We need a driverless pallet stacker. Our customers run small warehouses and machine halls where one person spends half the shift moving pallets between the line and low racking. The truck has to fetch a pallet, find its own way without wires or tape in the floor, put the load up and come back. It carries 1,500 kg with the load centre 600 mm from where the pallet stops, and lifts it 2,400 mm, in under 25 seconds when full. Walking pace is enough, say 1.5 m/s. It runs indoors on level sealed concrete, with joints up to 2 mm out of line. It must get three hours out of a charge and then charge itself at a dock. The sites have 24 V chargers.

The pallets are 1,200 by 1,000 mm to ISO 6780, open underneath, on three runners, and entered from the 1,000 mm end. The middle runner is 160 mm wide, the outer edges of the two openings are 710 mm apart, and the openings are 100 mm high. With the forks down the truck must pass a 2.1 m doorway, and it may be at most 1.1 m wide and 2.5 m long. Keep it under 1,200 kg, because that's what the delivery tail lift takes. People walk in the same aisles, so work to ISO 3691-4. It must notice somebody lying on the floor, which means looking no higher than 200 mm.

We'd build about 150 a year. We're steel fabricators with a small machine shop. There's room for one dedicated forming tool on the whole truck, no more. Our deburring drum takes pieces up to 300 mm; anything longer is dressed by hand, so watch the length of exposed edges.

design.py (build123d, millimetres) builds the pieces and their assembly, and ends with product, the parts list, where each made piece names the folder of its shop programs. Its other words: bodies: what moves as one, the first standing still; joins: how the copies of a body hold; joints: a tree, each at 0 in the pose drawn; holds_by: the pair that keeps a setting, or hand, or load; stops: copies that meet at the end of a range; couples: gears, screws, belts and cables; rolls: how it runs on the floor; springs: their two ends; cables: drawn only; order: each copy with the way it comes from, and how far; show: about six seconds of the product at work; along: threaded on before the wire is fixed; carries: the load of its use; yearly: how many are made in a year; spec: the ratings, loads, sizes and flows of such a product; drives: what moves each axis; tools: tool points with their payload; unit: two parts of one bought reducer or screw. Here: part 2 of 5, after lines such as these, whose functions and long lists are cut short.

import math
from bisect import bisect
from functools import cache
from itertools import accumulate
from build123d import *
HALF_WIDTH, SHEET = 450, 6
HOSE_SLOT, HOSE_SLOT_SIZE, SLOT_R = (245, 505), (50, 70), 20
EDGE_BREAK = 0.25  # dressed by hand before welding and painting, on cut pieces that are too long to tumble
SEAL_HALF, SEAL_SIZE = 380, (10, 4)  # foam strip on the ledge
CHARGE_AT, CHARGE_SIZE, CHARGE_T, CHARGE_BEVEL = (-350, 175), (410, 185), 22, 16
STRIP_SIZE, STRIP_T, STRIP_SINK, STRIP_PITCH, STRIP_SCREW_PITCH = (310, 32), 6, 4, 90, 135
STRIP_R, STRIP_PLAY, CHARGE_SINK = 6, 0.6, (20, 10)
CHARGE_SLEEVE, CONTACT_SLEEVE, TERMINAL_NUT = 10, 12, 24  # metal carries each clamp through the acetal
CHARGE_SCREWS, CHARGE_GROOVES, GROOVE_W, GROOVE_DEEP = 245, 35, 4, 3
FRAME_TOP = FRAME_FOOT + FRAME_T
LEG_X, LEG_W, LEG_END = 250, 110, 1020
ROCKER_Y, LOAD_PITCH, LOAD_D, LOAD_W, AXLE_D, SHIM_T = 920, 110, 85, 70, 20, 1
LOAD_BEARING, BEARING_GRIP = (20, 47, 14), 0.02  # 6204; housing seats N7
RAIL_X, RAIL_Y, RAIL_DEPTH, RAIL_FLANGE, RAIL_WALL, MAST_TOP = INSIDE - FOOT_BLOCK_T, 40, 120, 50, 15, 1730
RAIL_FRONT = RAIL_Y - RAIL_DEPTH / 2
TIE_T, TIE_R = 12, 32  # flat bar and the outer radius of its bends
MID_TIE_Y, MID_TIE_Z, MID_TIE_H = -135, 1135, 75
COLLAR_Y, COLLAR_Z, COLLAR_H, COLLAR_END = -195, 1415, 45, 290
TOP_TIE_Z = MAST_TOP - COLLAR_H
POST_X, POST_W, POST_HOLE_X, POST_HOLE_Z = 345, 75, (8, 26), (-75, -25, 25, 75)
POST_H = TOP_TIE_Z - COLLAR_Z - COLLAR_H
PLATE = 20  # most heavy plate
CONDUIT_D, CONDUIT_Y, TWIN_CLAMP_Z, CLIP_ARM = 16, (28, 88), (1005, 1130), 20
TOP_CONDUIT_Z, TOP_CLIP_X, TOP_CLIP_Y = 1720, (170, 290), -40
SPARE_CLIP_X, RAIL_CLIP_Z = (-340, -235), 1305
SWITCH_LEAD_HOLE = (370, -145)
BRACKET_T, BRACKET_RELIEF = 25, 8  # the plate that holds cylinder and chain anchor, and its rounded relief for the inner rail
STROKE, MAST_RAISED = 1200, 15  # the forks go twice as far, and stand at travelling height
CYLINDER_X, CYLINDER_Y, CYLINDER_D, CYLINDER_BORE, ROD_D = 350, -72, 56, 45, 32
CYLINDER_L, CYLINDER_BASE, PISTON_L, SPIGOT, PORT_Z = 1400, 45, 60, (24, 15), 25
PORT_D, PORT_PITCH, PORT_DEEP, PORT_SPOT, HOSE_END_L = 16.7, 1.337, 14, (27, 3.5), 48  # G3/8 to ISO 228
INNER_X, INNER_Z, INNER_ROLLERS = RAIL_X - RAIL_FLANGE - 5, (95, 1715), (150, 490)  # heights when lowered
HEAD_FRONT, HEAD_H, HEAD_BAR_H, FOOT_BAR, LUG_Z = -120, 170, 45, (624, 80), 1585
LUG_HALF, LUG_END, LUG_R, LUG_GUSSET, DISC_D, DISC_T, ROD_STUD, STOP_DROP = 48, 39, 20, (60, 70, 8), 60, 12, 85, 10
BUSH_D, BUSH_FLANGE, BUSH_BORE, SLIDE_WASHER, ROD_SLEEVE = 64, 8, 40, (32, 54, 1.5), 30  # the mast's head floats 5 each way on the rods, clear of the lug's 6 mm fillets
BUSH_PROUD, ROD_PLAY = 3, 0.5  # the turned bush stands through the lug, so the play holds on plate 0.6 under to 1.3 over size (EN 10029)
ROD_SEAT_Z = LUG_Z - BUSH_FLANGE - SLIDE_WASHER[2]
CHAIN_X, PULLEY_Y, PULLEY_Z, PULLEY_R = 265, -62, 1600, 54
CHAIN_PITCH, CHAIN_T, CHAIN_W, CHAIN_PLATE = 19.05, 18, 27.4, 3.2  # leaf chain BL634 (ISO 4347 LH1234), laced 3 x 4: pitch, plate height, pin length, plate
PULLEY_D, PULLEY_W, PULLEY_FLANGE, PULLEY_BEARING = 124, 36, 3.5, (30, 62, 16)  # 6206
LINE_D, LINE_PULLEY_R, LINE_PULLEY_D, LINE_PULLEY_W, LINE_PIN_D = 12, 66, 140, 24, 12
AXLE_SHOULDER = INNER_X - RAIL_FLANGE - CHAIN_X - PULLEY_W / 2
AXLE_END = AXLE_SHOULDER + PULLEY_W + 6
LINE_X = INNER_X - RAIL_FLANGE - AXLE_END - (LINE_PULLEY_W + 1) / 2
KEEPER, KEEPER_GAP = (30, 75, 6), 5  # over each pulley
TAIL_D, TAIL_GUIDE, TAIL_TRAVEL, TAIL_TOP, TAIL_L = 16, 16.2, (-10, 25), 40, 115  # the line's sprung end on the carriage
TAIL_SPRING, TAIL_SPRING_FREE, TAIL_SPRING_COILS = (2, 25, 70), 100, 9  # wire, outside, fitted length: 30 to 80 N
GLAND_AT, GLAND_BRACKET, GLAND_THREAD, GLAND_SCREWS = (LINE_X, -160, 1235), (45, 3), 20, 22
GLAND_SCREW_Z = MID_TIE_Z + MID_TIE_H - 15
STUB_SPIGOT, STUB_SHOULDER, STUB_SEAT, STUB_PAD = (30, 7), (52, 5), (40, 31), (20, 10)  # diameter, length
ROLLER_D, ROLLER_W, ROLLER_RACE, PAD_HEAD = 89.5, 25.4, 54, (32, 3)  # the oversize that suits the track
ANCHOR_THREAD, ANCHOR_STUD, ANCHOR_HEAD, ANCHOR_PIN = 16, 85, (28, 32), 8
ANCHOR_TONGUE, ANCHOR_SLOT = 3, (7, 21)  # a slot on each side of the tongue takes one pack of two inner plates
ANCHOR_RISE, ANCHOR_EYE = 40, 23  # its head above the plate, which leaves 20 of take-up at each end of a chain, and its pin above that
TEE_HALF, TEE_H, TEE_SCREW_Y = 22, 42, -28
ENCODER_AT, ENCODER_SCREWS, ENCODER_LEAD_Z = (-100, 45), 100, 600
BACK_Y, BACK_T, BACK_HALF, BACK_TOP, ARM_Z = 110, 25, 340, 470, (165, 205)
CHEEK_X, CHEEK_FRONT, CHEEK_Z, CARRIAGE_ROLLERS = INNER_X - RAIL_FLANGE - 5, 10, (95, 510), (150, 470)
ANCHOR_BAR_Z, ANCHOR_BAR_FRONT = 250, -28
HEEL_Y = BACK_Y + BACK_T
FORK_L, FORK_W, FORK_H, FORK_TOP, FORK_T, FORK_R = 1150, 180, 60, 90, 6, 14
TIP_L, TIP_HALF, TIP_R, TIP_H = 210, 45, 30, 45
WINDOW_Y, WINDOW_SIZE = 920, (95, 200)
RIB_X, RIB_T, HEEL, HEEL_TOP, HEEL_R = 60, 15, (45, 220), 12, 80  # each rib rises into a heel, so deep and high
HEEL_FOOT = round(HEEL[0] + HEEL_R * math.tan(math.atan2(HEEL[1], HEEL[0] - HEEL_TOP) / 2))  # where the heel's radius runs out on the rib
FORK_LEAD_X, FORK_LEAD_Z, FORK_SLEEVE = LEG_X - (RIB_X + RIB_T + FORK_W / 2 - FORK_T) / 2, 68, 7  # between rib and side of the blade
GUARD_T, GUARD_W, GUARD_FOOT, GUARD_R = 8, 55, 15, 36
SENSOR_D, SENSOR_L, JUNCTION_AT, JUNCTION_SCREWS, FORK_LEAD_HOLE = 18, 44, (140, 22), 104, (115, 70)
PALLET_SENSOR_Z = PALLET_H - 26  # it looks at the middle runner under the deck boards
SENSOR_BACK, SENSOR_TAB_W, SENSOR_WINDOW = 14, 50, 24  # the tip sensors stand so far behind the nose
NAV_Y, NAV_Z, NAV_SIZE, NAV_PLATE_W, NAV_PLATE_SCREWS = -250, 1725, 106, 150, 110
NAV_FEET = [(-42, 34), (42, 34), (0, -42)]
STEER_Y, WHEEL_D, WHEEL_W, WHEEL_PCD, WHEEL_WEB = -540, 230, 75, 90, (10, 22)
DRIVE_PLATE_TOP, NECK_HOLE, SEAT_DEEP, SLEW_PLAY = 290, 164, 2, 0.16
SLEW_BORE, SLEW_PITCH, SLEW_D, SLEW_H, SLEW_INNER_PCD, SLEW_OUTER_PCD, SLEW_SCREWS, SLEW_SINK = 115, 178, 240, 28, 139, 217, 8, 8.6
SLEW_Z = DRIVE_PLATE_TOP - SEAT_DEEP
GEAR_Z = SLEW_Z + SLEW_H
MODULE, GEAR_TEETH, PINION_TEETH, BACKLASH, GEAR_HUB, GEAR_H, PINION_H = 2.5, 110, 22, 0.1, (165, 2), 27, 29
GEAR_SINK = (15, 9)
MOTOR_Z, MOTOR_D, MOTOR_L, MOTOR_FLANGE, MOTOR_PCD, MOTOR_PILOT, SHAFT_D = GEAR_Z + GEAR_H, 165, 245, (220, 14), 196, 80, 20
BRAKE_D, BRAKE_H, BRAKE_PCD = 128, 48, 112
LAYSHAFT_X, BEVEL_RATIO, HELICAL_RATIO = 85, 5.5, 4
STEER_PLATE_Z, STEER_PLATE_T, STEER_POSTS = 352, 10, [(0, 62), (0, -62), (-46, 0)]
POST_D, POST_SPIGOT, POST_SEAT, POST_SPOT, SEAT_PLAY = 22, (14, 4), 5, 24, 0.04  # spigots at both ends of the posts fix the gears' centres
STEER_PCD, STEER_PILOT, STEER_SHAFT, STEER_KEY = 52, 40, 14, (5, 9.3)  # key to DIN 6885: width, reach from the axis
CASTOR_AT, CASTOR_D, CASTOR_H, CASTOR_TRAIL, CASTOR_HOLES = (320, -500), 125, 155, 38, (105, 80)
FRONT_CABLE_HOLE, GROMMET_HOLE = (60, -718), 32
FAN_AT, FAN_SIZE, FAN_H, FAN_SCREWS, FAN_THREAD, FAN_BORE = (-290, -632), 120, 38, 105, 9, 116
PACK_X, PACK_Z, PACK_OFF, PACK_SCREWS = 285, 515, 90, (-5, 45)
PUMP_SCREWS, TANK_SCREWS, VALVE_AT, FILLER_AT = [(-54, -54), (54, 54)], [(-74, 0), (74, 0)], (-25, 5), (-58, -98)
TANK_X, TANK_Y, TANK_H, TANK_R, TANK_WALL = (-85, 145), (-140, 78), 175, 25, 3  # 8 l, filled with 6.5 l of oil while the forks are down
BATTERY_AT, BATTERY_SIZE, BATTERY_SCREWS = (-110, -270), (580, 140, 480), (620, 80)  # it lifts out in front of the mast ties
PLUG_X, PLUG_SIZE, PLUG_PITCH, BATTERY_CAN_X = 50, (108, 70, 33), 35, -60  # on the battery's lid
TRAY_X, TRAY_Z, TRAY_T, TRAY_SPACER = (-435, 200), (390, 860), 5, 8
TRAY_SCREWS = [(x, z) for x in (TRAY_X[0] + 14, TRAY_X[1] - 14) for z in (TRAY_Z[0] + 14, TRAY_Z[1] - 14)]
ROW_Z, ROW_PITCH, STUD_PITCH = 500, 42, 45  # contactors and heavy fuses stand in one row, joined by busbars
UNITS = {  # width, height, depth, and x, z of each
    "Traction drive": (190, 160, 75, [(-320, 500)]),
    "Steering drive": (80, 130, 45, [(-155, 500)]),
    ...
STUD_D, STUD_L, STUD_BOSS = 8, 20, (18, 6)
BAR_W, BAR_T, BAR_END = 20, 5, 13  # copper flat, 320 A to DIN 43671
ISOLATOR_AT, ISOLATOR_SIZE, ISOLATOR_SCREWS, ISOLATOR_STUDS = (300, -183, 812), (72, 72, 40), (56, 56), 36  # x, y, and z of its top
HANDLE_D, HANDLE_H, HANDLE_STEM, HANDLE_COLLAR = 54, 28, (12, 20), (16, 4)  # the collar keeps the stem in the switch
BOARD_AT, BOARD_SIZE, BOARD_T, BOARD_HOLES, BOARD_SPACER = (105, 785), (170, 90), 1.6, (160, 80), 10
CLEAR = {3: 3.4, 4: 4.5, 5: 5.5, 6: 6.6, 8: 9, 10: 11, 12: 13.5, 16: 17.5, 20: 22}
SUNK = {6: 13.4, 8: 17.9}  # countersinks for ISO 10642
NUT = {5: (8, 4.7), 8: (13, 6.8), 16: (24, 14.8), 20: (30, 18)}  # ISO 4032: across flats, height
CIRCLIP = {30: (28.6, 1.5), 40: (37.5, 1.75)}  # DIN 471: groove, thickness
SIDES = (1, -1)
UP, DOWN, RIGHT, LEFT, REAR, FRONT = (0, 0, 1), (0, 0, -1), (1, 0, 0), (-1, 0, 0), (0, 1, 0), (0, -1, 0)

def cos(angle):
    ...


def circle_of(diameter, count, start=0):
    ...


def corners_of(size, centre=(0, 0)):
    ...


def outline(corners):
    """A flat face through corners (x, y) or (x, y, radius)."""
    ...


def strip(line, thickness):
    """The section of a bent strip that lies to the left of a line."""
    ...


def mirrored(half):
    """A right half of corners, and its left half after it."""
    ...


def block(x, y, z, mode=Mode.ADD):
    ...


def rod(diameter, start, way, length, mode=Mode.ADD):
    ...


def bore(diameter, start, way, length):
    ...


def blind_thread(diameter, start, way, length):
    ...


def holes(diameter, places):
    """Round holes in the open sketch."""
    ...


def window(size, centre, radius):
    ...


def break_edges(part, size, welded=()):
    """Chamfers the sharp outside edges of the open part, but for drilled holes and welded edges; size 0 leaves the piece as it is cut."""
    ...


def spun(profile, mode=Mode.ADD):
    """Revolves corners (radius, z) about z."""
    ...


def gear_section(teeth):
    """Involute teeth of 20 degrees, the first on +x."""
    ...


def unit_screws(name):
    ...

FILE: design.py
# Charging plate

def make_charge_block():
    with BuildPart() as charge:
        Box(*CHARGE_SIZE, CHARGE_T, align=(Align.CENTER, Align.CENTER, Align.MIN))
        chamfer(charge.edges().group_by(Axis.Z)[-1], CHARGE_BEVEL)
        with BuildSketch(Plane.XY.offset(CHARGE_T)):
            with GridLocations(0, STRIP_PITCH, 1, 2):
                RectangleRounded(STRIP_SIZE[0] + STRIP_PLAY, STRIP_SIZE[1] + STRIP_PLAY, STRIP_R)
        extrude(amount=-STRIP_SINK, mode=Mode.SUBTRACT)
        for side in SIDES:  # creepage grooves between the poles
            block((-CHARGE_SIZE[0] / 2, CHARGE_SIZE[0] / 2), (side * CHARGE_GROOVES / 2 - GROOVE_W / 2, side * CHARGE_GROOVES / 2 + GROOVE_W / 2), (CHARGE_T - GROOVE_DEEP, CHARGE_T), Mode.SUBTRACT)
            bore(CHARGE_SLEEVE, (side * CHARGE_SCREWS / 2, 0, 0), UP, CHARGE_T)
            bore(CHARGE_SINK[0], (side * CHARGE_SCREWS / 2, 0, CHARGE_T), DOWN, CHARGE_SINK[1])
            bore(CONTACT_SLEEVE, (STRIP_SCREW_PITCH, side * STRIP_PITCH / 2, 0), UP, CHARGE_T)
            for x in (0, -STRIP_SCREW_PITCH):
                bore(6, (x, side * STRIP_PITCH / 2, 0), UP, CHARGE_T)
    return charge.part


def make_charge_strip(edge=EDGE_BREAK):
    with BuildPart() as contact:
        with BuildSketch():
            RectangleRounded(*STRIP_SIZE, STRIP_R)
        extrude(amount=-STRIP_T)
        for x, size in ((-STRIP_SCREW_PITCH, 6), (0, 6), (STRIP_SCREW_PITCH, 8)):
            with Locations((x, 0, 0)):
                CounterSinkHole(CLEAR[size] / 2, SUNK[size] / 2, counter_sink_angle=90)
        break_edges(contact.part, edge)
    return contact.part


# Outer mast

def rail(length):
    """Mast channel, its back on y = 0; the sawn edges of its top end are broken."""
    half = RAIL_DEPTH / 2
    channel = extrude(outline(mirrored([(half, 0), (half, RAIL_FLANGE), (half - RAIL_WALL, RAIL_FLANGE), (half - RAIL_WALL, RAIL_WALL)])), length)
    chamfer(channel.edges().group_by(Axis.Z)[-1], EDGE_BREAK)


def make_left_rail():
    with BuildPart() as channel:
        rail(MAST_TOP - FRAME_TOP)
    return channel.part


def make_right_rail():
    with BuildPart() as channel:
        rail(MAST_TOP - FRAME_TOP)
        for z in TWIN_CLAMP_Z:
            bore(6, (sum(CONDUIT_Y) / 2 - RAIL_Y, 0, z - FRAME_TOP), REAR, RAIL_WALL)
        bore(5, (CONDUIT_Y[0] - CLIP_ARM - RAIL_Y, 0, RAIL_CLIP_Z - FRAME_TOP), REAR, RAIL_WALL)
    return channel.part


MID_TIE_LINE = [(-RAIL_X, RAIL_FRONT), (-RAIL_X, MID_TIE_Y, TIE_R + 8), (RAIL_X, MID_TIE_Y, TIE_R + 8), (RAIL_X, RAIL_FRONT)]
COLLAR_LINE = [(COLLAR_END, COLLAR_Y), (RAIL_X + TIE_T, COLLAR_Y, TIE_R), (RAIL_X + TIE_T, RAIL_Y + RAIL_DEPTH / 2)]
TOP_TIE_LINE = mirrored(COLLAR_LINE[1:])[2:] + COLLAR_LINE[1:]


def make_mid_tie():
    with BuildPart() as tie:
        extrude(strip(MID_TIE_LINE, TIE_T), MID_TIE_H)
        for side in SIDES:
            bore(5, (LINE_X + side * GLAND_SCREWS / 2, MID_TIE_Y, GLAND_SCREW_Z - MID_TIE_Z), REAR, TIE_T)
    return tie.part


def make_collar():
    outer = RAIL_X + TIE_T
    with BuildPart() as collar:
        extrude(strip(COLLAR_LINE, TIE_T), COLLAR_H)
        bore(5, (outer, CONDUIT_Y[1] - CLIP_ARM, COLLAR_H / 2), LEFT, TIE_T)
    return collar.part


def make_post():
    with BuildPart() as post:
        with BuildSketch(Plane.XZ):
            Rectangle(POST_W, POST_H)
            holes(CLEAR[5], [(x, z) for x in POST_HOLE_X for z in POST_HOLE_Z])
        extrude(amount=TIE_T / 2, both=True)
    return post.part


def make_top_tie():
    outer, clip_z = RAIL_X + TIE_T, TOP_CONDUIT_Z - CLIP_ARM - TOP_TIE_Z
    with BuildPart() as tie:
        extrude(strip(TOP_TIE_LINE, TIE_T), COLLAR_H)
        bore(5, (outer, TOP_CLIP_Y, clip_z), LEFT, TIE_T)
        for x in TOP_CLIP_X + SPARE_CLIP_X:
            bore(5, (x, COLLAR_Y, clip_z), REAR, TIE_T)
        for side in SIDES:
            blind_thread(6, (side * NAV_PLATE_SCREWS / 2, COLLAR_Y + TIE_T / 2, 0), UP, 14)
    return tie.part


def make_cylinder_bracket():
    outer, anchor = RAIL_X + TIE_T, (CHAIN_X, PULLEY_Y - PULLEY_R)
    with BuildPart() as bracket:
        with BuildSketch():
            add(outline([(outer, RAIL_FRONT), (INNER_X + 5, RAIL_FRONT), (INNER_X + 5, RAIL_FRONT - BRACKET_RELIEF, BRACKET_RELIEF),
                         (FOOT_BAR[0] / 2 + 6, RAIL_FRONT - BRACKET_RELIEF), (FOOT_BAR[0] / 2 + 6, RAIL_FRONT - 25),
                         (CHAIN_X - 28, anchor[1] + 28, 20), (CHAIN_X - 28, anchor[1] - 30, 20), (COLLAR_END, COLLAR_Y + 6), (outer, COLLAR_Y + 6, TIE_R)]))
            holes(CYLINDER_D + 0.6, [(CYLINDER_X, CYLINDER_Y)])
            holes(CLEAR[ANCHOR_THREAD], [anchor])
            holes(PLATE, [SWITCH_LEAD_HOLE])
        extrude(amount=BRACKET_T)
        bore(10, (outer, CYLINDER_Y, BRACKET_T / 2), LEFT, outer - CYLINDER_X)
    return bracket.part


def make_gland_bracket():
    width, sheet = GLAND_BRACKET
    reach, drop = MID_TIE_Y - GLAND_AT[1], GLAND_AT[2] - GLAND_SCREW_Z
    with BuildPart() as bracket:
        extrude(Plane.YZ * strip([(0, -drop - 10), (0, 0, 2.5 * sheet), (-reach - 20, 0)], sheet), width / 2, both=True)
        bore(GLAND_THREAD + 0.5, (0, -reach, 0), DOWN, sheet)
        for side in SIDES:
            bore(CLEAR[5], (side * GLAND_SCREWS / 2, 0, -drop), FRONT, sheet)
    return bracket.part


def make_scanner_plate():
    rear = COLLAR_Y + TIE_T + 4 - NAV_Y
    with BuildPart() as plate:
        with BuildSketch():
            add(outline(mirrored([(NAV_PLATE_W / 2, rear, 5), (NAV_PLATE_W / 2, 10, 20), (32, -66, 20)])))
            holes(CLEAR[6], NAV_FEET + [(s * NAV_PLATE_SCREWS / 2, COLLAR_Y + TIE_T / 2 - NAV_Y) for s in SIDES])
            holes(12.5, [(0, 0)])
        extrude(amount=SHEET)
    return plate.part


# Inner mast

def make_inner_rail():
    with BuildPart() as channel:
        rail(INNER_Z[1] - INNER_Z[0])
        for z in INNER_ROLLERS:  # blind, so that the carriage's pads run on an unbroken web
            bore(STUB_SPIGOT[0], (0, 0, z - INNER_Z[0]), REAR, STUB_SPIGOT[1] + 0.5)
        bore(8, (0, 0, INNER_Z[1] - INNER_Z[0] - STOP_DROP), REAR, RAIL_WALL)  # for the screw that keeps the carriage in
    return channel.part


def make_head_plate():
    top = INNER_Z[1] - PULLEY_Z
    with BuildPart() as plate:
        with BuildSketch(Plane.YZ):
            add(outline([(RAIL_FRONT - PULLEY_Y, top), (HEAD_FRONT - PULLEY_Y, top), (HEAD_FRONT - PULLEY_Y, top - HEAD_H, 30), (RAIL_FRONT - PULLEY_Y, top - HEAD_H)]))
            holes(PULLEY_BEARING[0], [(0, 0)])
        extrude(amount=PLATE / 2, both=True)
    return plate.part


LUG_ROOT = INNER_X - RAIL_FLANGE + PLATE - CYLINDER_X


def make_rod_lug():
    """The rod pushes it through a sliding seat; with that off, the whole cylinder lifts out through its hole.

    It is welded to the head plate with 6 mm fillets, with a gusset along each side.
    """
    with BuildPart() as lug:
        with BuildSketch():
            add(outline([(LUG_ROOT, -LUG_HALF), (LUG_END, -LUG_HALF, LUG_R), (LUG_END, LUG_HALF, LUG_R), (LUG_ROOT, LUG_HALF)]))
            holes(CYLINDER_D + 1, [(0, 0)])
        extrude(amount=PLATE)
    return lug.part


def make_lug_gusset():
    length, height, thickness = LUG_GUSSET
    with BuildPart() as gusset:
        extrude(Plane.XZ * outline([(0, 0), (length, 0), (length, 8), (8, height), (0, height)]), thickness / 2, both=True)
    return gusset.part


def make_lug_bush():
    """Its flange slides on the rod's PTFE washer, so that the guide rollers take the load's moment, and not the rod."""
    spigot, inside, top = CYLINDER_D / 2 + 0.25, BUSH_BORE / 2, PLATE + BUSH_PROUD
    with BuildPart() as bush:
        spun([(inside, -BUSH_FLANGE), (BUSH_D / 2, -BUSH_FLANGE), (BUSH_D / 2, 0), (spigot, 0), (spigot, top - 1), (spigot - 1, top), (inside + 1, top), (inside, top - 1)])
    return bush.part


def make_keeper():
    """Keeps a slack chain or line on its pulley."""
    with BuildPart() as keeper:
        block((-KEEPER[0] / 2, KEEPER[0] / 2), (0, KEEPER[1]), (0, KEEPER[2]))
    return keeper.part


def make_tail_spring():
    wire, outside, length = TAIL_SPRING
    with BuildPart() as spring:
        rod(outside, (0, 0, 0), UP, length)
        bore(outside - 2 * wire, (0, 0, 0), UP, length)
    return spring.part


def make_thrust_disc():
    with BuildPart() as disc:
        with BuildSketch():
            Circle(DISC_D / 2)
            holes(20.3, [(0, 0)])  # centred by the rod's stud
        extrude(amount=DISC_T)
    return disc.part


def make_head_bar():
    with BuildPart() as bar:
        Box(2 * (INNER_X - RAIL_FLANGE + PLATE), PLATE, HEAD_BAR_H)
    return bar.part


def make_foot_bar():
    with BuildPart() as bar:
        Box(FOOT_BAR[0], PLATE, FOOT_BAR[1])
    return bar.part


def grooved_end(diameter, seat_end, end):
    """Corners of a bearing seat from its circlip groove to its chamfered end."""
    radius, (groove, clip) = diameter / 2, CIRCLIP[round(diameter)]
    return [(radius, seat_end), (groove / 2, seat_end), (groove / 2, seat_end + clip + 0.1), (radius, seat_end + clip + 0.1), (radius, end - 1), (radius - 1, end)]


def make_roller_stub():
    spigot, seat, shoulder, end = STUB_SPIGOT[0] / 2 - 0.1, STUB_PAD[0] / 2, STUB_SHOULDER[1], STUB_SHOULDER[1] + STUB_SEAT[1]
    with BuildPart() as stub:
        spun([(0, -STUB_SPIGOT[1]), (spigot - 1, -STUB_SPIGOT[1]), (spigot, 1 - STUB_SPIGOT[1]), (spigot, 0), (STUB_SHOULDER[0] / 2, 0), (STUB_SHOULDER[0] / 2, shoulder),
              (STUB_SEAT[0] / 2, shoulder), *grooved_end(STUB_SEAT[0], shoulder + ROLLER_W, end),
              (seat + 0.5, end), (seat, end - 0.5), (seat, end - STUB_PAD[1] - 2), (0, end - STUB_PAD[1] - 2)])
    return stub.part


def make_side_pad():
    """Shimmed to suit each mast; the rail's web keeps it in its stub."""
    plug, head = STUB_PAD[0] / 2 + 0.04, PAD_HEAD[0] / 2
    with BuildPart() as pad:
        spun([(0, -STUB_PAD[1]), (plug - 1, -STUB_PAD[1]), (plug, 1 - STUB_PAD[1]), (plug, 0), (head, 0), (head, PAD_HEAD[1] - 1), (head - 1, PAD_HEAD[1]), (0, PAD_HEAD[1])])
    return pad.part


def make_pulley_axle():
    seat = PULLEY_BEARING[0] / 2
    with BuildPart() as axle:
        spun([(0, -PLATE), (seat - 1.1, -PLATE), (seat - 0.1, 1 - PLATE), (seat - 0.1, 0), (seat + 4, 0), (seat + 4, AXLE_SHOULDER), (seat, AXLE_SHOULDER),
              *grooved_end(2 * seat, AXLE_SHOULDER + PULLEY_W, AXLE_END), (0, AXLE_END)])
        blind_thread(10, (0, 0, AXLE_END), DOWN, 20)
    return axle.part


def make_chain_pulley():
    seat, half, tread, rim = (PULLEY_BEARING[1] - BEARING_GRIP) / 2, PULLEY_W / 2, PULLEY_R - CHAIN_T / 2, PULLEY_D / 2
    side = [(seat - 3, half - PULLEY_BEARING[2]), (seat, half - PULLEY_BEARING[2]), (seat, half - 1), (seat + 1, half), (rim - 1, half), (rim, half - 1), (rim, half - PULLEY_FLANGE), (tread, half - PULLEY_FLANGE)]
    with BuildPart() as pulley:
        spun(side + [(r, -z) for r, z in side[::-1]])
    return pulley.part


def make_line_pulley():
    half, root, rim, groove = LINE_PULLEY_W / 2, LINE_PULLEY_R - LINE_D / 2, LINE_PULLEY_D / 2, LINE_D / 2 + 1
    side = [(LINE_PIN_D / 2 + 0.1, half), (rim - 1, half), (rim, half - 1), (rim, groove), (root, groove)]
    with BuildPart() as pulley:
        spun(side + [(r, -z) for r, z in side[::-1]])
    return pulley.part


def make_chain_anchor():
    stud, (head, height) = ANCHOR_THREAD / 2, ANCHOR_HEAD
    with BuildPart() as anchor:
        spun([(0, -ANCHOR_STUD), (stud - 1.5, -ANCHOR_STUD), (stud, 1.5 - ANCHOR_STUD), (stud, -5), (stud - 1.5, -5), (stud - 1.5, 0), (head / 2, 0), (head / 2, height), (0, height)])
        for side in SIDES:
            block((side * ANCHOR_TONGUE / 2, side * (ANCHOR_TONGUE / 2 + ANCHOR_SLOT[0])), (-head, head), (height - ANCHOR_SLOT[1], height), Mode.SUBTRACT)
        bore(ANCHOR_PIN, (head / 2, 0, ANCHOR_EYE), LEFT, head)
    return anchor.part


# Carriage and forks

def make_back_plate(edge=EDGE_BREAK):
    foot, over, arm = FORK_TOP - FORK_H, FORK_TOP - FORK_T, HALF_WIDTH - GUARD_T
    gap = RIB_X - 1
    with BuildPart() as plate:
        with BuildSketch(Plane.XZ):
            add(outline(mirrored([(LEG_X - FORK_W / 2, FORK_TOP + 10, 10), (LEG_X - FORK_W / 2, foot), (LEG_X - gap, foot), (LEG_X - gap, over), (LEG_X + gap, over), (LEG_X + gap, foot), (BACK_HALF, foot),
                                  (BACK_HALF, ARM_Z[0]), (arm, ARM_Z[0]), (arm, ARM_Z[1]), (BACK_HALF, ARM_Z[1]), (BACK_HALF, BACK_TOP)])))
            window((300, 110), (0, 355), 25)
            holes(SENSOR_D + 0.5, [(0, PALLET_SENSOR_Z)])
            holes(FORK_SLEEVE, [(side * FORK_LEAD_X, FORK_LEAD_Z) for side in SIDES])
        extrude(amount=BACK_T)
        for side in SIDES:
            blind_thread(8, (side * arm, -BACK_T / 2, sum(ARM_Z) / 2), (-side, 0, 0), 16)
        break_edges(plate.part, edge)
    return plate.part


def make_cheek():
    with BuildPart() as cheek:
        with BuildSketch(Plane.YZ):
            add(outline([(BACK_Y, CHEEK_Z[0]), (BACK_Y, BACK_TOP), (BACK_Y - 30, CHEEK_Z[1]), (CHEEK_FRONT, CHEEK_Z[1], 20), (CHEEK_FRONT, CHEEK_Z[0], 20)]))
            holes(STUB_SPIGOT[0], [(RAIL_Y, z) for z in CARRIAGE_ROLLERS])
        extrude(amount=PLATE / 2, both=True)
    return cheek.part


def make_anchor_bar():
    with BuildPart() as bar:
        with BuildSketch():
            add(outline(mirrored([(CHEEK_X, ANCHOR_BAR_FRONT, 8), (CHEEK_X, CHEEK_FRONT), (CHEEK_X - PLATE, CHEEK_FRONT), (CHEEK_X - PLATE, BACK_Y)])))
            holes(CLEAR[ANCHOR_THREAD], [(s * CHAIN_X, PULLEY_Y + PULLEY_R) for s in SIDES])
            holes(TAIL_GUIDE, [(LINE_X, PULLEY_Y + LINE_PULLEY_R)])
            holes(GROMMET_HOLE, [FORK_LEAD_HOLE])
            holes(6, [ENCODER_AT])
        extrude(amount=PLATE)
        for side in SIDES:
            blind_thread(5, (JUNCTION_AT[0] + side * JUNCTION_SCREWS / 2, JUNCTION_AT[1] + 8, PLATE), DOWN, 11)
    return bar.part


def make_fork_blade():
    half = FORK_W / 2
    with BuildPart() as blade:
        extrude(Plane.XZ * strip([(half, -FORK_H), (half, 0, FORK_R), (-half, 0, FORK_R), (-half, -FORK_H)], FORK_T), FORK_L - TIP_L, dir=REAR)
        with BuildSketch():
            with Locations((0, WINDOW_Y - HEEL_Y)):
                RectangleRounded(*WINDOW_SIZE, 15)
        extrude(amount=-FORK_T, mode=Mode.SUBTRACT)
        for side in SIDES:  # the heels rise through these slots, which are welded shut and dressed flush with the heels' radius
            block((side * (RIB_X - 0.3), side * (RIB_X + RIB_T + 0.3)), (0, HEEL_FOOT), (-FORK_T, 0), Mode.SUBTRACT)
    return blade.part


def make_fork_rib(edge=EDGE_BREAK):
    """Rib and heel in one, so that the fork's moment turns the corner in unwelded plate."""
    length, depth = FORK_L - TIP_L - 10, FORK_H - FORK_T
    with BuildPart() as rib:
        extrude(Plane.YZ * outline([(0, HEEL[1]), (0, -depth), (0.6 * length, -depth), (length, -depth / 2), (length, 0), (HEEL[0], 0, HEEL_R), (HEEL_TOP, HEEL[1])]), RIB_T / 2, both=True)
        break_edges(rib.part, edge)
    return rib.part


TIP_LINE = [(FORK_W / 2, 0), (FORK_W / 2, 50, 120), (TIP_HALF, TIP_L, TIP_R), (-TIP_HALF, TIP_L, TIP_R), (-FORK_W / 2, 50, 120), (-FORK_W / 2, 0)]


def make_tip_plate():
    with BuildPart() as plate:
        extrude(outline(TIP_LINE), -FORK_T)
    return plate.part


def make_tip_band():
    with BuildPart() as band:
        extrude(strip(TIP_LINE, FORK_T), -TIP_H)
        bore(SENSOR_WINDOW, (0, TIP_L, -TIP_H / 2), FRONT, FORK_T)
    return band.part


def make_sensor_tab():
    with BuildPart() as tab:
        with BuildSketch(Plane.XZ):
            add(outline(mirrored([(SENSOR_TAB_W / 2, 3 - TIP_H, 6), (SENSOR_TAB_W / 2, 0)])))
            holes(SENSOR_D + 0.5, [(0, -TIP_H / 2)])
        extrude(amount=FORK_T)
    return tab.part


GUARD_LINE = mirrored([(HALF_WIDTH, GUARD_FOOT), (HALF_WIDTH, BACK_TOP + GUARD_T, GUARD_R)])


def make_guard_hoop():
    with BuildPart() as hoop:
        extrude(Plane.XZ * strip(GUARD_LINE, GUARD_T), GUARD_W, dir=REAR)
        bore(CLEAR[8], (HALF_WIDTH, BACK_T / 2, sum(ARM_Z) / 2), LEFT, 2 * HALF_WIDTH)
    return hoop.part


# Steering gear and electrical plate

def make_ring_gear():
    with BuildPart() as gear:
        extrude(Plane.XY.offset(GEAR_HUB[1]) * gear_section(GEAR_TEETH), GEAR_H - GEAR_HUB[1], dir=UP)
        spun([(0, -5), (SLEW_BORE / 2 - 1.03, -5), (SLEW_BORE / 2 - 0.03, -4), (SLEW_BORE / 2 - 0.03, 0), (GEAR_HUB[0] / 2, 0), (GEAR_HUB[0] / 2, GEAR_HUB[1]), (0, GEAR_HUB[1])])
        spun([(0, -5), (MOTOR_PILOT / 2 + 2, -5), (MOTOR_PILOT / 2 + 2, GEAR_H - 12), (MOTOR_PILOT / 2, GEAR_H - 12), (MOTOR_PILOT / 2, GEAR_H - 1), (MOTOR_PILOT / 2 + 1, GEAR_H), (0, GEAR_H)], Mode.SUBTRACT)
        for x, y in circle_of(SLEW_INNER_PCD, SLEW_SCREWS):
            bore(CLEAR[8], (x, y, 0), UP, GEAR_H)
            bore(GEAR_SINK[0], (x, y, GEAR_H), DOWN, GEAR_SINK[1])
        for x, y in circle_of(MOTOR_PCD, 4, 45):
            bore(8, (x, y, 0), UP, GEAR_H)
    return gear.part


def make_pinion():
    with BuildPart() as pinion:
        extrude(gear_section(PINION_TEETH), PINION_H, dir=UP)
        bore(STEER_SHAFT, (0, 0, 0), UP, PINION_H)
        block((0, STEER_KEY[1]), (-STEER_KEY[0] / 2, STEER_KEY[0] / 2), (0, PINION_H), Mode.SUBTRACT)
    return pinion.part


def make_steering_plate():
    with BuildPart() as plate:
        with BuildSketch():
            add(outline([(38, -40, 8), (14, -78, 12), (-20, -78, 12), (-62, -16, 12), (-62, 16, 12), (-20, 78, 12), (14, 78, 12), (38, 40, 8)]))
            holes(STEER_PILOT, [(0, 0)])
            holes(CLEAR[8], STEER_POSTS)
        extrude(amount=STEER_PLATE_T)
        for x, y in circle_of(STEER_PCD, 4, 45):
            bore(CLEAR[5], (x, y, 0), UP, STEER_PLATE_T)
        for x, y in STEER_POSTS:
            bore(POST_SPIGOT[0], (x, y, 0), UP, POST_SEAT)
    return plate.part

def make_steering_post():
    height, spigot, length = STEER_PLATE_Z - SLEW_Z, (POST_SPIGOT[0] - SEAT_PLAY) / 2, POST_SPIGOT[1]
    end = [(CLEAR[8] / 2, -length), (spigot - 0.5, -length), (spigot, 0.5 - length), (spigot, 0), (POST_D / 2, 0)]
    with BuildPart() as post:
        spun(end + [(r, height - z) for r, z in end[::-1]])
    return post.part


def make_electrical_plate():
    with BuildPart() as plate:
        with BuildSketch(Plane.XZ):
            add(outline([(TRAY_X[0], TRAY_Z[0], 6), (TRAY_X[1], TRAY_Z[0], 6), (TRAY_X[1], TRAY_Z[1], 6), (TRAY_X[0], TRAY_Z[1], 6)]))
            holes(CLEAR[6], TRAY_SCREWS)
            holes(4, [place for name in UNITS for place in unit_screws(name)])
            holes(3, corners_of(BOARD_HOLES, BOARD_AT))
        extrude(amount=TRAY_T)
    return plate.part


def busbar(studs):
    """Joins so many studs of the row, the first at its origin."""
    block((-BAR_END, (studs - 1) * ROW_PITCH + BAR_END), (-BAR_W / 2, BAR_W / 2), (0, BAR_T))
    for k in range(studs):
        bore(CLEAR[STUD_D], (k * ROW_PITCH, 0, 0), UP, BAR_T)


def make_link_bar():
    with BuildPart() as bar:
        busbar(2)
    return bar.part


def make_feed_bar():
    with BuildPart() as bar:
        busbar(3)
    return bar.part


def make_interface_board():
    with BuildPart() as board:
        with BuildSketch():
            Rectangle(*BOARD_SIZE)
            holes(3.2, corners_of(BOARD_HOLES))
        extrude(amount=BOARD_T)
    return board.part


# Standard parts

def hexagon(across, z, height, mode=Mode.ADD):
    extrude(Plane.XY.offset(z) * outline(circle_of(across / cos(30), 6)), height, mode=mode)


@cache
def make_screw(standard, size, length):
    with BuildPart() as screw:
        rod(size, (0, 0, 0), DOWN, length)
        if standard == "ISO4762":
            rod({3: 5.5, 4: 7, 5: 8.5, 6: 10, 8: 13, 10: 16}[size], (0, 0, 0), UP, size)
            hexagon(0.8 * size, size, -size / 2, Mode.SUBTRACT)
        elif standard == "ISO7380":
            spun([(0, 0), (0.95 * size, 0), (0.95 * size, 0.1 * size), (0.7 * size, 0.4 * size), (0.4 * size, 0.55 * size), (0, 0.55 * size)])
            hexagon(0.6 * size, 0.55 * size, -0.4 * size, Mode.SUBTRACT)
        elif standard == "ISO4026":
            hexagon(size / 2, 0, -0.6 * size, Mode.SUBTRACT)
        elif standard == "ISO10642":
            spun([(0, 0), (0, -0.62 * size), (size / 2, -0.62 * size), (1.12 * size, 0)])
            hexagon(0.65 * size, 0, -0.4 * size, Mode.SUBTRACT)
        else:
            hexagon({8: 13, 10: 16}[size], 0, 0.65 * size)
    return screw.part


@cache
def make_nut(size, collar=0):
    across, height = NUT[size]
    with BuildPart() as nut:
        hexagon(across, 0, height)
        rod(0.94 * across, (0, 0, 0), UP, height + collar)
        bore(size, (0, 0, 0), UP, height + collar)
    return nut.part


@cache
def make_ring(inner, outer, height):
    """A washer, sleeve, spring pin or bearing ring, standing on z = 0."""
    with BuildPart() as ring:
        rod(outer, (0, 0, 0), UP, height)
        bore(inner, (0, 0, 0), UP, height)
    return ring.part


def make_inner_ring(inner, outer, width):
    return make_ring(inner, round(inner + 0.32 * (outer - inner), 1), width)


def make_outer_ring(inner, outer, width):
    return make_ring(round(inner + 0.32 * (outer - inner), 1) + 0.1, outer, width)


@cache
def make_circlip(shaft):
    groove, thickness = CIRCLIP[shaft]
    with BuildPart() as clip:
        with BuildSketch():
            with Locations((-0.7, 0)):
                Circle(groove / 2 + 3.2)
            with Locations((groove / 2 + 2, 0)):
                RectangleRounded(7, 14, 2)
            holes(groove, [(0, 0)])
            holes(2.2, [(groove / 2 + 2.7, s * 4) for s in SIDES])
            window((14, 3), (groove / 2 + 2, 0), 0.5)
        extrude(amount=thickness)
    return clip.part


def make_shoulder_screw():
    with BuildPart() as screw:
        rod(LINE_PIN_D - 0.03, (0, 0, 0), UP, LINE_PULLEY_W + 1)
        rod(18, (0, 0, LINE_PULLEY_W + 1), UP, 9)
        rod(10, (0, 0, 0), DOWN, 16)
        hexagon(6, LINE_PULLEY_W + 10, -5, Mode.SUBTRACT)
    return screw.part


def make_anchor_pin():
    half, radius = ANCHOR_HEAD[0] / 2 + 0.1, ANCHOR_PIN / 2 - 0.03
    with BuildPart() as pin:
        spun([(0, -half - 3), (7, -half - 3), (7, -half), (radius, -half), (radius, half), (3, half), (3, half + 0.8), (radius, half + 0.8), (radius, half + 2.5), (radius - 0.5, half + 3), (0, half + 3)])
    return pin.part


def make_anchor_clip():
    with BuildPart() as clip:
        with BuildSketch():
            Circle(6.15)
            holes(6, [(0, 0)])
            window((8, 5.2), (4.5, 0), 0.2)
        extrude(amount=0.7)
    return clip.part


def make_chain_end():
    """A chain's last inner link, two packs of two plates, on the first riveted pin."""
    with BuildPart() as link:
        for start in (CHAIN_PLATE / 2 + 0.1, -2.5 * CHAIN_PLATE - 0.1):
            with BuildSketch(Plane.YZ.offset(start)):
                with Locations((0, CHAIN_PITCH / 2)):
                    SlotCenterToCenter(CHAIN_PITCH, CHAIN_T, rotation=90)
                holes(ANCHOR_PIN + 0.05, [(0, 0)])
            extrude(amount=2 * CHAIN_PLATE)
        rod(ANCHOR_PIN, (-CHAIN_W / 2, 0, CHAIN_PITCH), RIGHT, CHAIN_W)
    return link.part


def make_line_tail():
    """Hose end with a long tube, its collar on z = 0."""
    with BuildPart() as tail:
        hexagon(22, 0, 8)
        rod(17, (0, 0, 0), UP, TAIL_TOP)
        rod(TAIL_D, (0, 0, 0), DOWN, TAIL_L)
        bore(8, (0, 0, TAIL_TOP), DOWN, TAIL_TOP + TAIL_L)
    return tail.part


def make_wheel_nut():
    with BuildPart() as nut:
        spun([(0, 0), (13, 0), (13, 1.8), (9, 4), (0, 4)])
        hexagon(18, 0, 12)
        bore(12, (0, 0, 0), UP, 12)
    return nut.part


def make_clip():
    """Cushioned P-clip on z = 0, round a conduit along y."""
    with BuildPart() as clip:
        rod(CONDUIT_D + 4, (0, -7, CONDUIT_D / 2 + 2), REAR, 14)
        block((0, CLIP_ARM + 7), (-7, 7), (0, 2))
        bore(CONDUIT_D + 0.4, (0, -7, CONDUIT_D / 2 + 2), REAR, 14)
        bore(CLEAR[5], (CLIP_ARM, 0, 0), UP, 2)
    return clip.part


def make_twin_clamp():
    pitch = CONDUIT_Y[1] - CONDUIT_Y[0]
    with BuildPart() as clamp:
        extrude(outline([(0, -pitch / 2 - 12), (22, -pitch / 2 - 12, 6), (22, pitch / 2 + 12, 6), (0, pitch / 2 + 12)]), 8, both=True)
        for side in SIDES:
            bore(CONDUIT_D + 0.4, (CONDUIT_D / 2 + 2, side * pitch / 2, -8), UP, 16)
        bore(CLEAR[6], (0, 0, 0), RIGHT, 22)
    return clamp.part


def make_gland():
    with BuildPart() as gland:
        hexagon(24, 0, 14)
        spun([(0, 14), (10, 14), (10, 30), (8.5, 32), (8.5, 70), (0, 70)])
        rod(GLAND_THREAD, (0, 0, 0), DOWN, 14)
        bore(LINE_D + 0.4, (0, 0, -14), UP, 84)
    return gland.part


def make_grommet(hole, wall):
    """Its groove takes a wall that stands on z = 0."""
    radius = hole / 2
    with BuildPart() as grommet:
        spun([(radius - 3, -2), (radius + 3, -2, 1), (radius + 3, 0), (radius, 0), (radius, wall), (radius + 1.2, wall), (radius, wall + 2), (radius - 3, wall + 2)])
    return grommet.part


def make_edging(size, wall):
    """Rubber trim round a slot; its groove takes a wall that stands on z = 0."""
    with BuildPart() as edging:
        for grow, z, height in ((3, -2, 2), (0, 0, wall), (1.2, wall, 2)):
            with BuildSketch(Plane.XY.offset(z)):
                RectangleRounded(size[0] + 2 * grow, size[1] + 2 * grow, SLOT_R + grow)
                window((size[0] - 6, size[1] - 6), (0, 0), SLOT_R - 3)
            extrude(amount=height)
    return edging.part


def make_hood_seal():
    with BuildPart() as seal:
        block((-SEAL_HALF, SEAL_HALF), (0, SEAL_SIZE[0]), (0, SEAL_SIZE[1]))
    return seal.part


def make_eye_bolt():
    with BuildPart() as bolt:
        spun([(0, -13), (3, -13), (3, 0), (10, 0), (8, 6), (0, 6)])
        with Locations(Pos(0, 0, 18) * Rot(90, 0, 0)):
            Torus(14, 3.9)
    return bolt.part


def make_fine_nut(size, across, height):
    with BuildPart() as nut:
        hexagon(across, 0, height)
        bore(size, (0, 0, 0), UP, height)
    return nut.part


# Wheels

def make_load_hub():
    seat, half = (LOAD_BEARING[1] - BEARING_GRIP) / 2, LOAD_W / 2
    side = [(seat - 3, half - LOAD_BEARING[2]), (seat, half - LOAD_BEARING[2]), (seat, half - 0.5), (seat + 0.5, half), (LOAD_BEARING[1] / 2 + 6, half)]
    with BuildPart() as hub:
        spun(side + [(r, -z) for r, z in side[::-1]])
    return hub.part


def make_tread(inner, outer, width, edge=4):
    with BuildPart() as tread:
        spun([(inner / 2, -width / 2), (outer / 2, -width / 2, edge), (outer / 2, width / 2, edge), (inner / 2, width / 2)])
    return tread.part


def make_wheel_centre():
    rim, half = WHEEL_D / 2 - 20, WHEEL_W / 2
    with BuildPart() as centre:
        spun([(27.55, WHEEL_WEB[0]), (rim - 10, WHEEL_WEB[0], 5), (rim - 8, -half), (rim, -half), (rim, half), (rim - 8, half), (rim - 10, WHEEL_WEB[1], 5), (27.55, WHEEL_WEB[1])])
        for x, y in circle_of(WHEEL_PCD, 5):
            bore(CLEAR[12], (x, y, 0), UP, half)
    return centre.part


def make_castor_plate():
    with BuildPart() as plate:
        with BuildSketch():
            RectangleRounded(135, 110, 9)
            holes(CLEAR[8], corners_of(CASTOR_HOLES))
        extrude(amount=-3)
        spun([(0, -3), (24, -3), (29, -8), (6, -8), (6, -17.2), (9, -17.2), (6, -20), (0, -20)])  # upper race and king pin
    return plate.part


def make_castor_fork():
    """Swivel head, swing arm and spring as one piece, at rest under the truck's weight."""
    axle, pivot, spring = CASTOR_D / 2 - CASTOR_H, (-15, -74), -52
    with BuildPart() as fork:
        extrude(Plane.YZ * outline([(-68, -14), (-68, -26), (pivot[0] - 12, pivot[1] - 10, 6), (pivot[0] + 12, pivot[1] - 10, 6), (32, -14)]), 29, both=True)
        block((-26, 26), (-80, 70), (-17, -CASTOR_H), Mode.SUBTRACT)
        extrude(Plane.YZ * outline([(-72, -62), (-72, -76), (CASTOR_TRAIL + 12, axle - 16, 10), (CASTOR_TRAIL + 16, axle + 12, 10), (0, -62)]), 26, both=True)
        block((-22, 22), (-32, 70), (-17, -CASTOR_H), Mode.SUBTRACT)
        rod(36, (0, spring, -70), DOWN, 46)
        rod(10, (0, spring, -14), DOWN, 114)  # tie rod, whose nut sets the preload
        rod(18, (0, spring, -116), DOWN, 8)
        for side in SIDES:
            rod(16, (side * 29, *pivot), (side, 0, 0), 4)
        spun([(0, -14), (32, -14), (29, -8.1), (0, -8.1)])
        bore(12.2, (0, 0, -8), DOWN, 10)
        rod(10, (-31, CASTOR_TRAIL, axle), RIGHT, 62)
    return fork.part


def make_castor_wheel():
    side = [(5.1, 21.8), (11, 21.8), (11, 8), (42, 8), (46, 18.5), (CASTOR_D / 2, 18.5, 6)]
    with BuildPart() as wheel:
        spun(side + [(c[0], -c[1], *c[2:]) for c in side[::-1]])
    return wheel.part


# Drive unit, about the steering axis, with z = 0 on the floor; the teeth inside its gearbox are left plain

def make_gearbox_case():
    axle = WHEEL_D / 2
    with BuildPart() as case:
        rod(170, (42, 0, axle), RIGHT, 88)
        rod(90, (130, 0, axle), RIGHT, 12)
        extrude(Plane.YZ.offset(42) * outline([(-70, axle), (70, axle), (48, 236), (-48, 236)]), 88)
        with BuildSketch(Plane.XY.offset(235)):
            with Locations((LAYSHAFT_X / 2, 0)):
                SlotCenterToCenter(LAYSHAFT_X, 152)
        extrude(amount=32)
        rod(NECK_HOLE - 6, (0, 0, 267), UP, SLEW_Z - 267)
        rod(SLEW_BORE - 0.06, (0, 0, SLEW_Z), UP, 8)
        bore(140, (LAYSHAFT_X, 0, 242), UP, 18)  # oil room of the helical stage
        bore(40, (0, 0, 242), UP, 18)
        bore(32.1, (0, 0, 260), UP, 40)
        bore(30.1, (LAYSHAFT_X, 0, 185), UP, 60)
        bore(150, (54, 0, axle), RIGHT, 50)  # oil room of the bevel stage
        bore(45.1, (42, 0, axle), RIGHT, 92)
        for x, y in circle_of(SLEW_INNER_PCD, SLEW_SCREWS):
            bore(8, (x, y, SLEW_Z), DOWN, 20)
    return case.part


def make_gearbox_output():
    """Wheel flange with five studs, shaft and crown wheel, along z."""
    with BuildPart() as output:
        spun([(0, WHEEL_WEB[0]), (27.5, WHEEL_WEB[0]), (27.5, WHEEL_WEB[1]), (60, WHEEL_WEB[1]), (60, 38), (22.5, 38), (22.5, 54.1), (70, 54.1), (70, LAYSHAFT_X - 14), (45, LAYSHAFT_X - 14),
              (45, 64), (22.5, 64), (22.5, 133.9), (0, 133.9)])
        for x, y in circle_of(WHEEL_PCD, 5):
            rod(12, (x, y, WHEEL_WEB[1]), DOWN, 28)
    return output.part


def make_gearbox_layshaft():
    with BuildPart() as shaft:
        spun([(0, 160), (10, 160), (13, 184), (15, 192), (15, 242.1), (67.5, 242.1), (67.5, 259.9), (0, 259.9)])
    return shaft.part


def keyed_shaft(diameter, z, length, mode=Mode.ADD):
    play = 0.02 * (mode == Mode.SUBTRACT)
    rod(diameter + play, (0, 0, z), UP, length, mode)
    block((0, diameter / 2 + 2.5 + 10 * play), (-3 - play, 3 + play), (z, z + length), mode)


def make_gearbox_input():
    with BuildPart() as pinion:
        spun([(0, 242.1), (17, 242.1), (17, 259.9), (16, 259.9), (16, GEAR_Z), (0, GEAR_Z)])
        keyed_shaft(SHAFT_D, GEAR_Z - 30, 30, Mode.SUBTRACT)
    return pinion.part


def make_slewing_outer():
    with BuildPart() as ring:
        race = SLEW_PITCH / 2 + 0.05
        spun([(race, 0), (SLEW_D / 2, 0), (SLEW_D / 2, SLEW_H), (race, SLEW_H), (race, SLEW_H / 2 + 6), (race + 6, SLEW_H / 2), (race, SLEW_H / 2 - 6)])
        for x, y in circle_of(SLEW_OUTER_PCD, SLEW_SCREWS):
            bore(CLEAR[8], (x, y, 0), UP, SLEW_H)
            bore(14, (x, y, SLEW_H), DOWN, SLEW_SINK)
    return ring.part


def make_slewing_inner():
    with BuildPart() as ring:
        race = SLEW_PITCH / 2 - 0.05
        spun([(SLEW_BORE / 2, 0), (NECK_HOLE / 2 - 2, 0), (race, 2), (race, SLEW_H / 2 - 6), (race + 6, SLEW_H / 2), (race, SLEW_H / 2 + 6), (race, SLEW_H), (SLEW_BORE / 2, SLEW_H)])
        for x, y in circle_of(SLEW_INNER_PCD, SLEW_SCREWS):
            bore(CLEAR[8], (x, y, 0), UP, SLEW_H)
    return ring.part


def make_motor_stator():
    with BuildPart() as stator:
        spun([(0, -5), (MOTOR_PILOT / 2 - 0.03, -5), (MOTOR_PILOT / 2 - 0.03, 0), (MOTOR_FLANGE[0] / 2, 0), (MOTOR_FLANGE[0] / 2, MOTOR_FLANGE[1]), (MOTOR_D / 2, MOTOR_FLANGE[1]), (MOTOR_D / 2, MOTOR_L, 6), (0, MOTOR_L)])
        block((-42, 42), (-112, -60), (MOTOR_L - 80, MOTOR_L - 15))  # terminal box
        for x in (-24, 0, 24):
            rod(16, (x, -98, MOTOR_L - 15), UP, 12)
        bore(96, (0, 0, 30), UP, MOTOR_L - 60)
        bore(30.1, (0, 0, -5), UP, MOTOR_L + 5)
        for x, y in circle_of(MOTOR_PCD, 4, 45):
            bore(CLEAR[8], (x, y, 0), UP, MOTOR_FLANGE[1])
        for x, y in circle_of(BRAKE_PCD, 3, 90):
            bore(6, (x, y, MOTOR_L), DOWN, 16)
    return stator.part


def make_motor_rotor():
    with BuildPart() as rotor:
        keyed_shaft(SHAFT_D, GEAR_Z - 28 - MOTOR_Z, 28)
        rod(30, (0, 0, GEAR_Z - MOTOR_Z), UP, MOTOR_L + MOTOR_Z - GEAR_Z)
        rod(95, (0, 0, 30.1), UP, MOTOR_L - 60.2)
        keyed_shaft(SHAFT_D, MOTOR_L, 20)
        rod(10, (0, 0, MOTOR_L + 20), UP, BRAKE_H)
    return rotor.part


def make_brake_body():
    with BuildPart() as body:
        spun([(17.5, 9.1), (BRAKE_D / 2, 9.1), (BRAKE_D / 2, BRAKE_H, 2), (8, BRAKE_H), (8, 22), (17.5, 22)])
        for x, y in circle_of(BRAKE_PCD, 3, 90):
            rod(10, (x, y, 0), UP, 10)
            bore(6.4, (x, y, 0), UP, BRAKE_H)
        for side in SIDES:
            bore(3, (side * 32, 0, BRAKE_H), DOWN, 10)
    return body.part


def make_brake_disc():
    with BuildPart() as disc:
        spun([(0, 0), (50, 0), (50, 9), (17, 9), (17, 20), (0, 20)])
        keyed_shaft(SHAFT_D, 0, 20, Mode.SUBTRACT)
    return disc.part


def make_motor_encoder():
    with BuildPart() as encoder:
        spun([(5.1, 0), (37, 0), (37, 3), (26, 3), (26, 28, 3), (0, 28), (0, 22), (5.1, 22)])
        for side in SIDES:
            bore(CLEAR[3], (side * 32, 0, 0), UP, 3)
    return encoder.part


def make_steering_motor():
    """Planetary reducer, servo motor and encoder above the mounting face."""
    with BuildPart() as case:
        rod(STEER_PILOT - 0.04, (0, 0, 0), DOWN, 3)
        rod(62, (0, 0, 0), UP, 80)
        extrude(Plane.XY.offset(80) * outline(mirrored([(30, -30, 8), (30, 30, 8)])), 110)
        rod(54, (0, 0, 190), UP, 28)
        for z in (165, 204):
            rod(16, (0, 20, z), REAR, 20)
        bore(17.1, (0, 0, -3), UP, 33)
        for x, y in circle_of(STEER_PCD, 4, 45):
            bore(5, (x, y, 0), UP, 12)
    return case.part


def make_steering_shaft():
    shoulder = GEAR_Z + PINION_H - STEER_PLATE_Z - STEER_PLATE_T
    with BuildPart() as shaft:
        rod(17, (0, 0, 29.9), DOWN, 29.9 - shoulder)
        rod(STEER_SHAFT - 0.02, (0, 0, shoulder), DOWN, PINION_H - 1)
        block((0, STEER_KEY[1] - 0.3), (0.01 - STEER_KEY[0] / 2, STEER_KEY[0] / 2 - 0.01), (shoulder - PINION_H + 4, shoulder - 3))
        bore(5, (0, 0, shoulder - PINION_H + 1), UP, 14)
    return shaft.part


# Hydraulics

def make_cylinder_barrel():
    with BuildPart() as barrel:
        rod(SPIGOT[0], (0, 0, 0), DOWN, SPIGOT[1])
        spun([(0, 0), (CYLINDER_D / 2, 0), (CYLINDER_D / 2, CYLINDER_L - 4), (CYLINDER_D / 2 - 4, CYLINDER_L), (0, CYLINDER_L)])
        bore(CYLINDER_BORE, (0, 0, CYLINDER_BASE), UP, STROKE + PISTON_L)
        bore(ROD_D + 0.1, (0, 0, CYLINDER_BASE), UP, CYLINDER_L)
        bore(PORT_SPOT[0], (-CYLINDER_D / 2, 0, PORT_Z), RIGHT, PORT_SPOT[1])
        bore(PORT_D, (PORT_SPOT[1] - CYLINDER_D / 2, 0, PORT_Z), RIGHT, PORT_DEEP)  # port with its burst valve
        bore(8, (-CYLINDER_D / 2, 0, PORT_Z), RIGHT, CYLINDER_D / 2 + 4)
        bore(8, (0, 0, PORT_Z), UP, CYLINDER_BASE)
    return barrel.part


def make_cylinder_rod():
    with BuildPart() as piston:
        rod(CYLINDER_BORE - 0.1, (0, 0, CYLINDER_BASE), UP, PISTON_L)
        rod(ROD_D, (0, 0, CYLINDER_BASE), UP, ROD_SEAT_Z - DISC_T - FRAME_TOP - CYLINDER_BASE)
        rod(20, (0, 0, ROD_SEAT_Z - DISC_T - FRAME_TOP), UP, ROD_STUD)
    return piston.part


def make_tee():
    with BuildPart() as tee:
        block((-TEE_HALF, TEE_HALF), (TEE_SCREW_Y - 10, 16), (0, TEE_H))
        bore(PORT_D, (-TEE_HALF, 0, PORT_Z), RIGHT, 2 * TEE_HALF)
        bore(PORT_D, (0, 0, TEE_H), DOWN, TEE_H - PORT_Z)
        bore(CLEAR[6], (0, TEE_SCREW_Y, 0), UP, TEE_H)
    return tee.part


def make_hose_end(neck=0):
    """Stud union, swivel nut and crimped ferrule; the union seals on z = 0."""
    with BuildPart() as end:
        rod(PORT_D, (0, 0, 0), DOWN, 12)
        rod(19, (0, 0, 0), UP, neck + HOSE_END_L)
        rod(21, (0, 0, 0), UP, neck + 8)
        hexagon(22, neck, 8)
        hexagon(22, neck + 11, 13)
        bore(7, (0, 0, -12), UP, neck + HOSE_END_L + 12)
    return end.part


def make_pack_manifold():
    """Gear pump with relief, check and lowering valve; its mounting face lies at y = PACK_OFF."""
    with BuildPart() as manifold:
        block((-65, 65), (-65, PACK_OFF), (-35, 35))
        rod(70, (0, 0, -35), DOWN, 75)
        rod(22, (0, 0, -110), DOWN, 80)  # suction pipe and strainer
        rod(22, (35, -65, 0), FRONT, 30)  # relief valve
        bore(40, (HOSE_SLOT[0] - PACK_X, PACK_OFF, 0), FRONT, PORT_SPOT[1])  # spot face round the pressure port
        bore(PORT_D, (HOSE_SLOT[0] - PACK_X, PACK_OFF - PORT_SPOT[1], 0), FRONT, PORT_DEEP)
        for x in PACK_SCREWS:
            bore(10, (x, PACK_OFF, 0), FRONT, 18)
        for x, y in PUMP_SCREWS:
            bore(8, (x, y, 35), DOWN, 16)
        for x, y in TANK_SCREWS:
            block((x - 10, x + 10), (-12, 12), (-35, -29))
            bore(CLEAR[6], (x, y, -35), UP, 6)
        bore(19, (VALVE_AT[0], -65, VALVE_AT[1]), REAR, 28)
    return manifold.part


def make_pack_motor():
    with BuildPart() as motor:
        spun([(0, 35), (62, 35), (62, 255, 10), (0, 255)])
        extrude(Plane.XY.offset(35) * outline(mirrored([(65, -65, 10), (65, 65, 10)])), 8)
        for x, y in PUMP_SCREWS:
            bore(CLEAR[8], (x, y, 35), UP, 8)
        for side in SIDES:
            rod(14, (side * 28, 0, 255), UP, 14)
    return motor.part


def make_pack_tank():
    with BuildPart() as tank:
        for inset, mode in ((0, Mode.ADD), (TANK_WALL, Mode.SUBTRACT)):
            with BuildSketch(Plane.XY.offset(-35 - inset)):
                with Locations((sum(TANK_X) / 2, sum(TANK_Y) / 2)):
                    RectangleRounded(TANK_X[1] - TANK_X[0] - 2 * inset, TANK_Y[1] - TANK_Y[0] - 2 * inset, TANK_R - inset)
            extrude(amount=2 * inset - TANK_H, mode=mode)
        rod(76, (0, 0, -35), DOWN, 20)
        bore(70.2, (0, 0, -35), DOWN, 20)
        for x, y in TANK_SCREWS:
            rod(18, (x, y, -35), DOWN, 18)
            bore(6, (x, y, -35), DOWN, 14)
        rod(28, (*FILLER_AT, -35), DOWN, 12)
        bore(22, (*FILLER_AT, -35), DOWN, 12)
    return tank.part


def make_pack_cap():
    with BuildPart() as cap:
        spun([(0, -10), (11, -10), (11, 0), (17, 0), (17, 16, 3), (0, 16)])
    return cap.part


def make_valve_coil():
    with BuildPart() as coil:
        rod(19, (0, 0, 0), DOWN, 24)
        rod(38, (0, 0, 0), UP, 52)
        block((-12, 12), (0, 34), (14, 38))
    return coil.part


# Electrics and sensors

def make_battery():
    width, depth, height = BATTERY_SIZE
    with BuildPart() as battery:
        extrude(outline(mirrored([(width / 2, -depth / 2, 6), (width / 2, depth / 2, 6)])), height)
        block((-BATTERY_SCREWS[0] / 2 - 15, BATTERY_SCREWS[0] / 2 + 15), (-depth / 2 + 15, depth / 2 - 15), (0, 5))
        for x, y in corners_of(BATTERY_SCREWS):
            bore(CLEAR[6], (x, y, 0), UP, 5)
        block((PLUG_X - 50, PLUG_X), (-PLUG_SIZE[1] / 2 - 3, PLUG_SIZE[1] / 2 + 3), (height, height + PLUG_SIZE[2] + 8))  # socket
        block((PLUG_X - 25, PLUG_X), (-PLUG_SIZE[1] / 2, PLUG_SIZE[1] / 2), (height + 5, height + PLUG_SIZE[2] + 5), Mode.SUBTRACT)
        rod(18, (BATTERY_CAN_X, 0, height), UP, 18)
        for side in SIDES:  # lifting eyes
            extrude(Plane.YZ.offset(side * (width / 2 - 15)) * outline([(-30, height), (30, height), (30, height + 45, 20), (-30, height + 45, 20)]), 3, both=True)
            bore(24, (side * (width / 2 - 15) - 3, 0, height + 22), RIGHT, 6)
    return battery.part


def make_battery_plug():
    length, width, height = PLUG_SIZE
    with BuildPart() as plug:
        block((-25, length - 25), (-width / 2, width / 2), (0, height))
        for side in SIDES:  # grip and cable entries
            block((10, 35), (side * (width / 2 - 3), side * width / 2), (0, height), Mode.SUBTRACT)
            rod(20, (length - 25, side * PLUG_PITCH / 2, height / 2), RIGHT, 8)
    return plug.part


def make_fan_frame():
    with BuildPart() as frame:
        with BuildSketch():
            RectangleRounded(FAN_SIZE, FAN_SIZE, 6)
            holes(FAN_BORE, [(0, 0)])
            holes(CLEAR[4], corners_of((FAN_SCREWS, FAN_SCREWS)))
        extrude(amount=FAN_H)
        with BuildSketch():  # the motor's base and its struts
            Circle(27)
            Rectangle(FAN_SIZE, 5)
            Rectangle(5, FAN_SIZE)
        extrude(amount=4.5)
        spun([(0, 0), (4, 0), (4, 20), (7, 20), (7, 24), (0, 24)])
    return frame.part


def make_fan_rotor():
    with BuildPart() as rotor:
        spun([(4.05, 4.6), (27, 4.6), (27, FAN_H - 1, 3), (0, FAN_H - 1), (0, 24.1), (7.1, 24.1), (7.1, 19.9), (4.05, 19.9)])
        for k in range(5):
            with Locations(Rot(0, 0, 72 * k) * Pos(38, 0, 21) * Rot(45, 0, 0)):
                Box(34, 36, 1.6)
    return rotor.part


def make_fan_guard():
    with BuildPart() as guard:
        with BuildSketch():
            RectangleRounded(FAN_SIZE, FAN_SIZE, 6)
            holes(CLEAR[4], corners_of((FAN_SCREWS, FAN_SCREWS)))
            for y in range(-48, 49, 8):
                window((2 * math.sqrt((FAN_BORE / 2) ** 2 - (abs(y) + 3) ** 2), 6.5), (0, y), 3)
        extrude(amount=1)
    return guard.part


def make_isolator():
    """Its top lies on z = 0, and its two studs point down."""
    width, depth, height = ISOLATOR_SIZE
    with BuildPart() as switch:
        extrude(outline(mirrored([(width / 2, -depth / 2, 6), (width / 2, depth / 2, 6)])), -height)
        bore(HANDLE_STEM[0] + 0.1, (0, 0, 0), DOWN, HANDLE_STEM[1])
        bore(HANDLE_COLLAR[0] + 0.2, (0, 0, -HANDLE_STEM[1] - 0.1), UP, HANDLE_COLLAR[1] + 0.2)
        for x, y in corners_of(ISOLATOR_SCREWS):
            bore(5, (x, y, 0), DOWN, 12)
        for side in SIDES:
            terminal((side * ISOLATOR_STUDS / 2, 0, -height), DOWN)
    return switch.part


def make_isolator_handle():
    with BuildPart() as handle:
        spun([(0, 0.1), (HANDLE_D / 2, 0.1), (HANDLE_D / 2, 9, 2), (0, 9)])
        rod(HANDLE_STEM[0], (0, 0, 0.1), DOWN, HANDLE_STEM[1])
        rod(HANDLE_COLLAR[0], (0, 0, -HANDLE_STEM[1]), UP, HANDLE_COLLAR[1])
        extrude(Plane.YZ * outline(mirrored([(HANDLE_D / 2 - 3, 9), (HANDLE_D / 2 - 3, HANDLE_H, 8)])), 6, both=True)
        bore(7, (6, -12, HANDLE_H - 10), LEFT, 12)  # for a padlock
    return handle.part
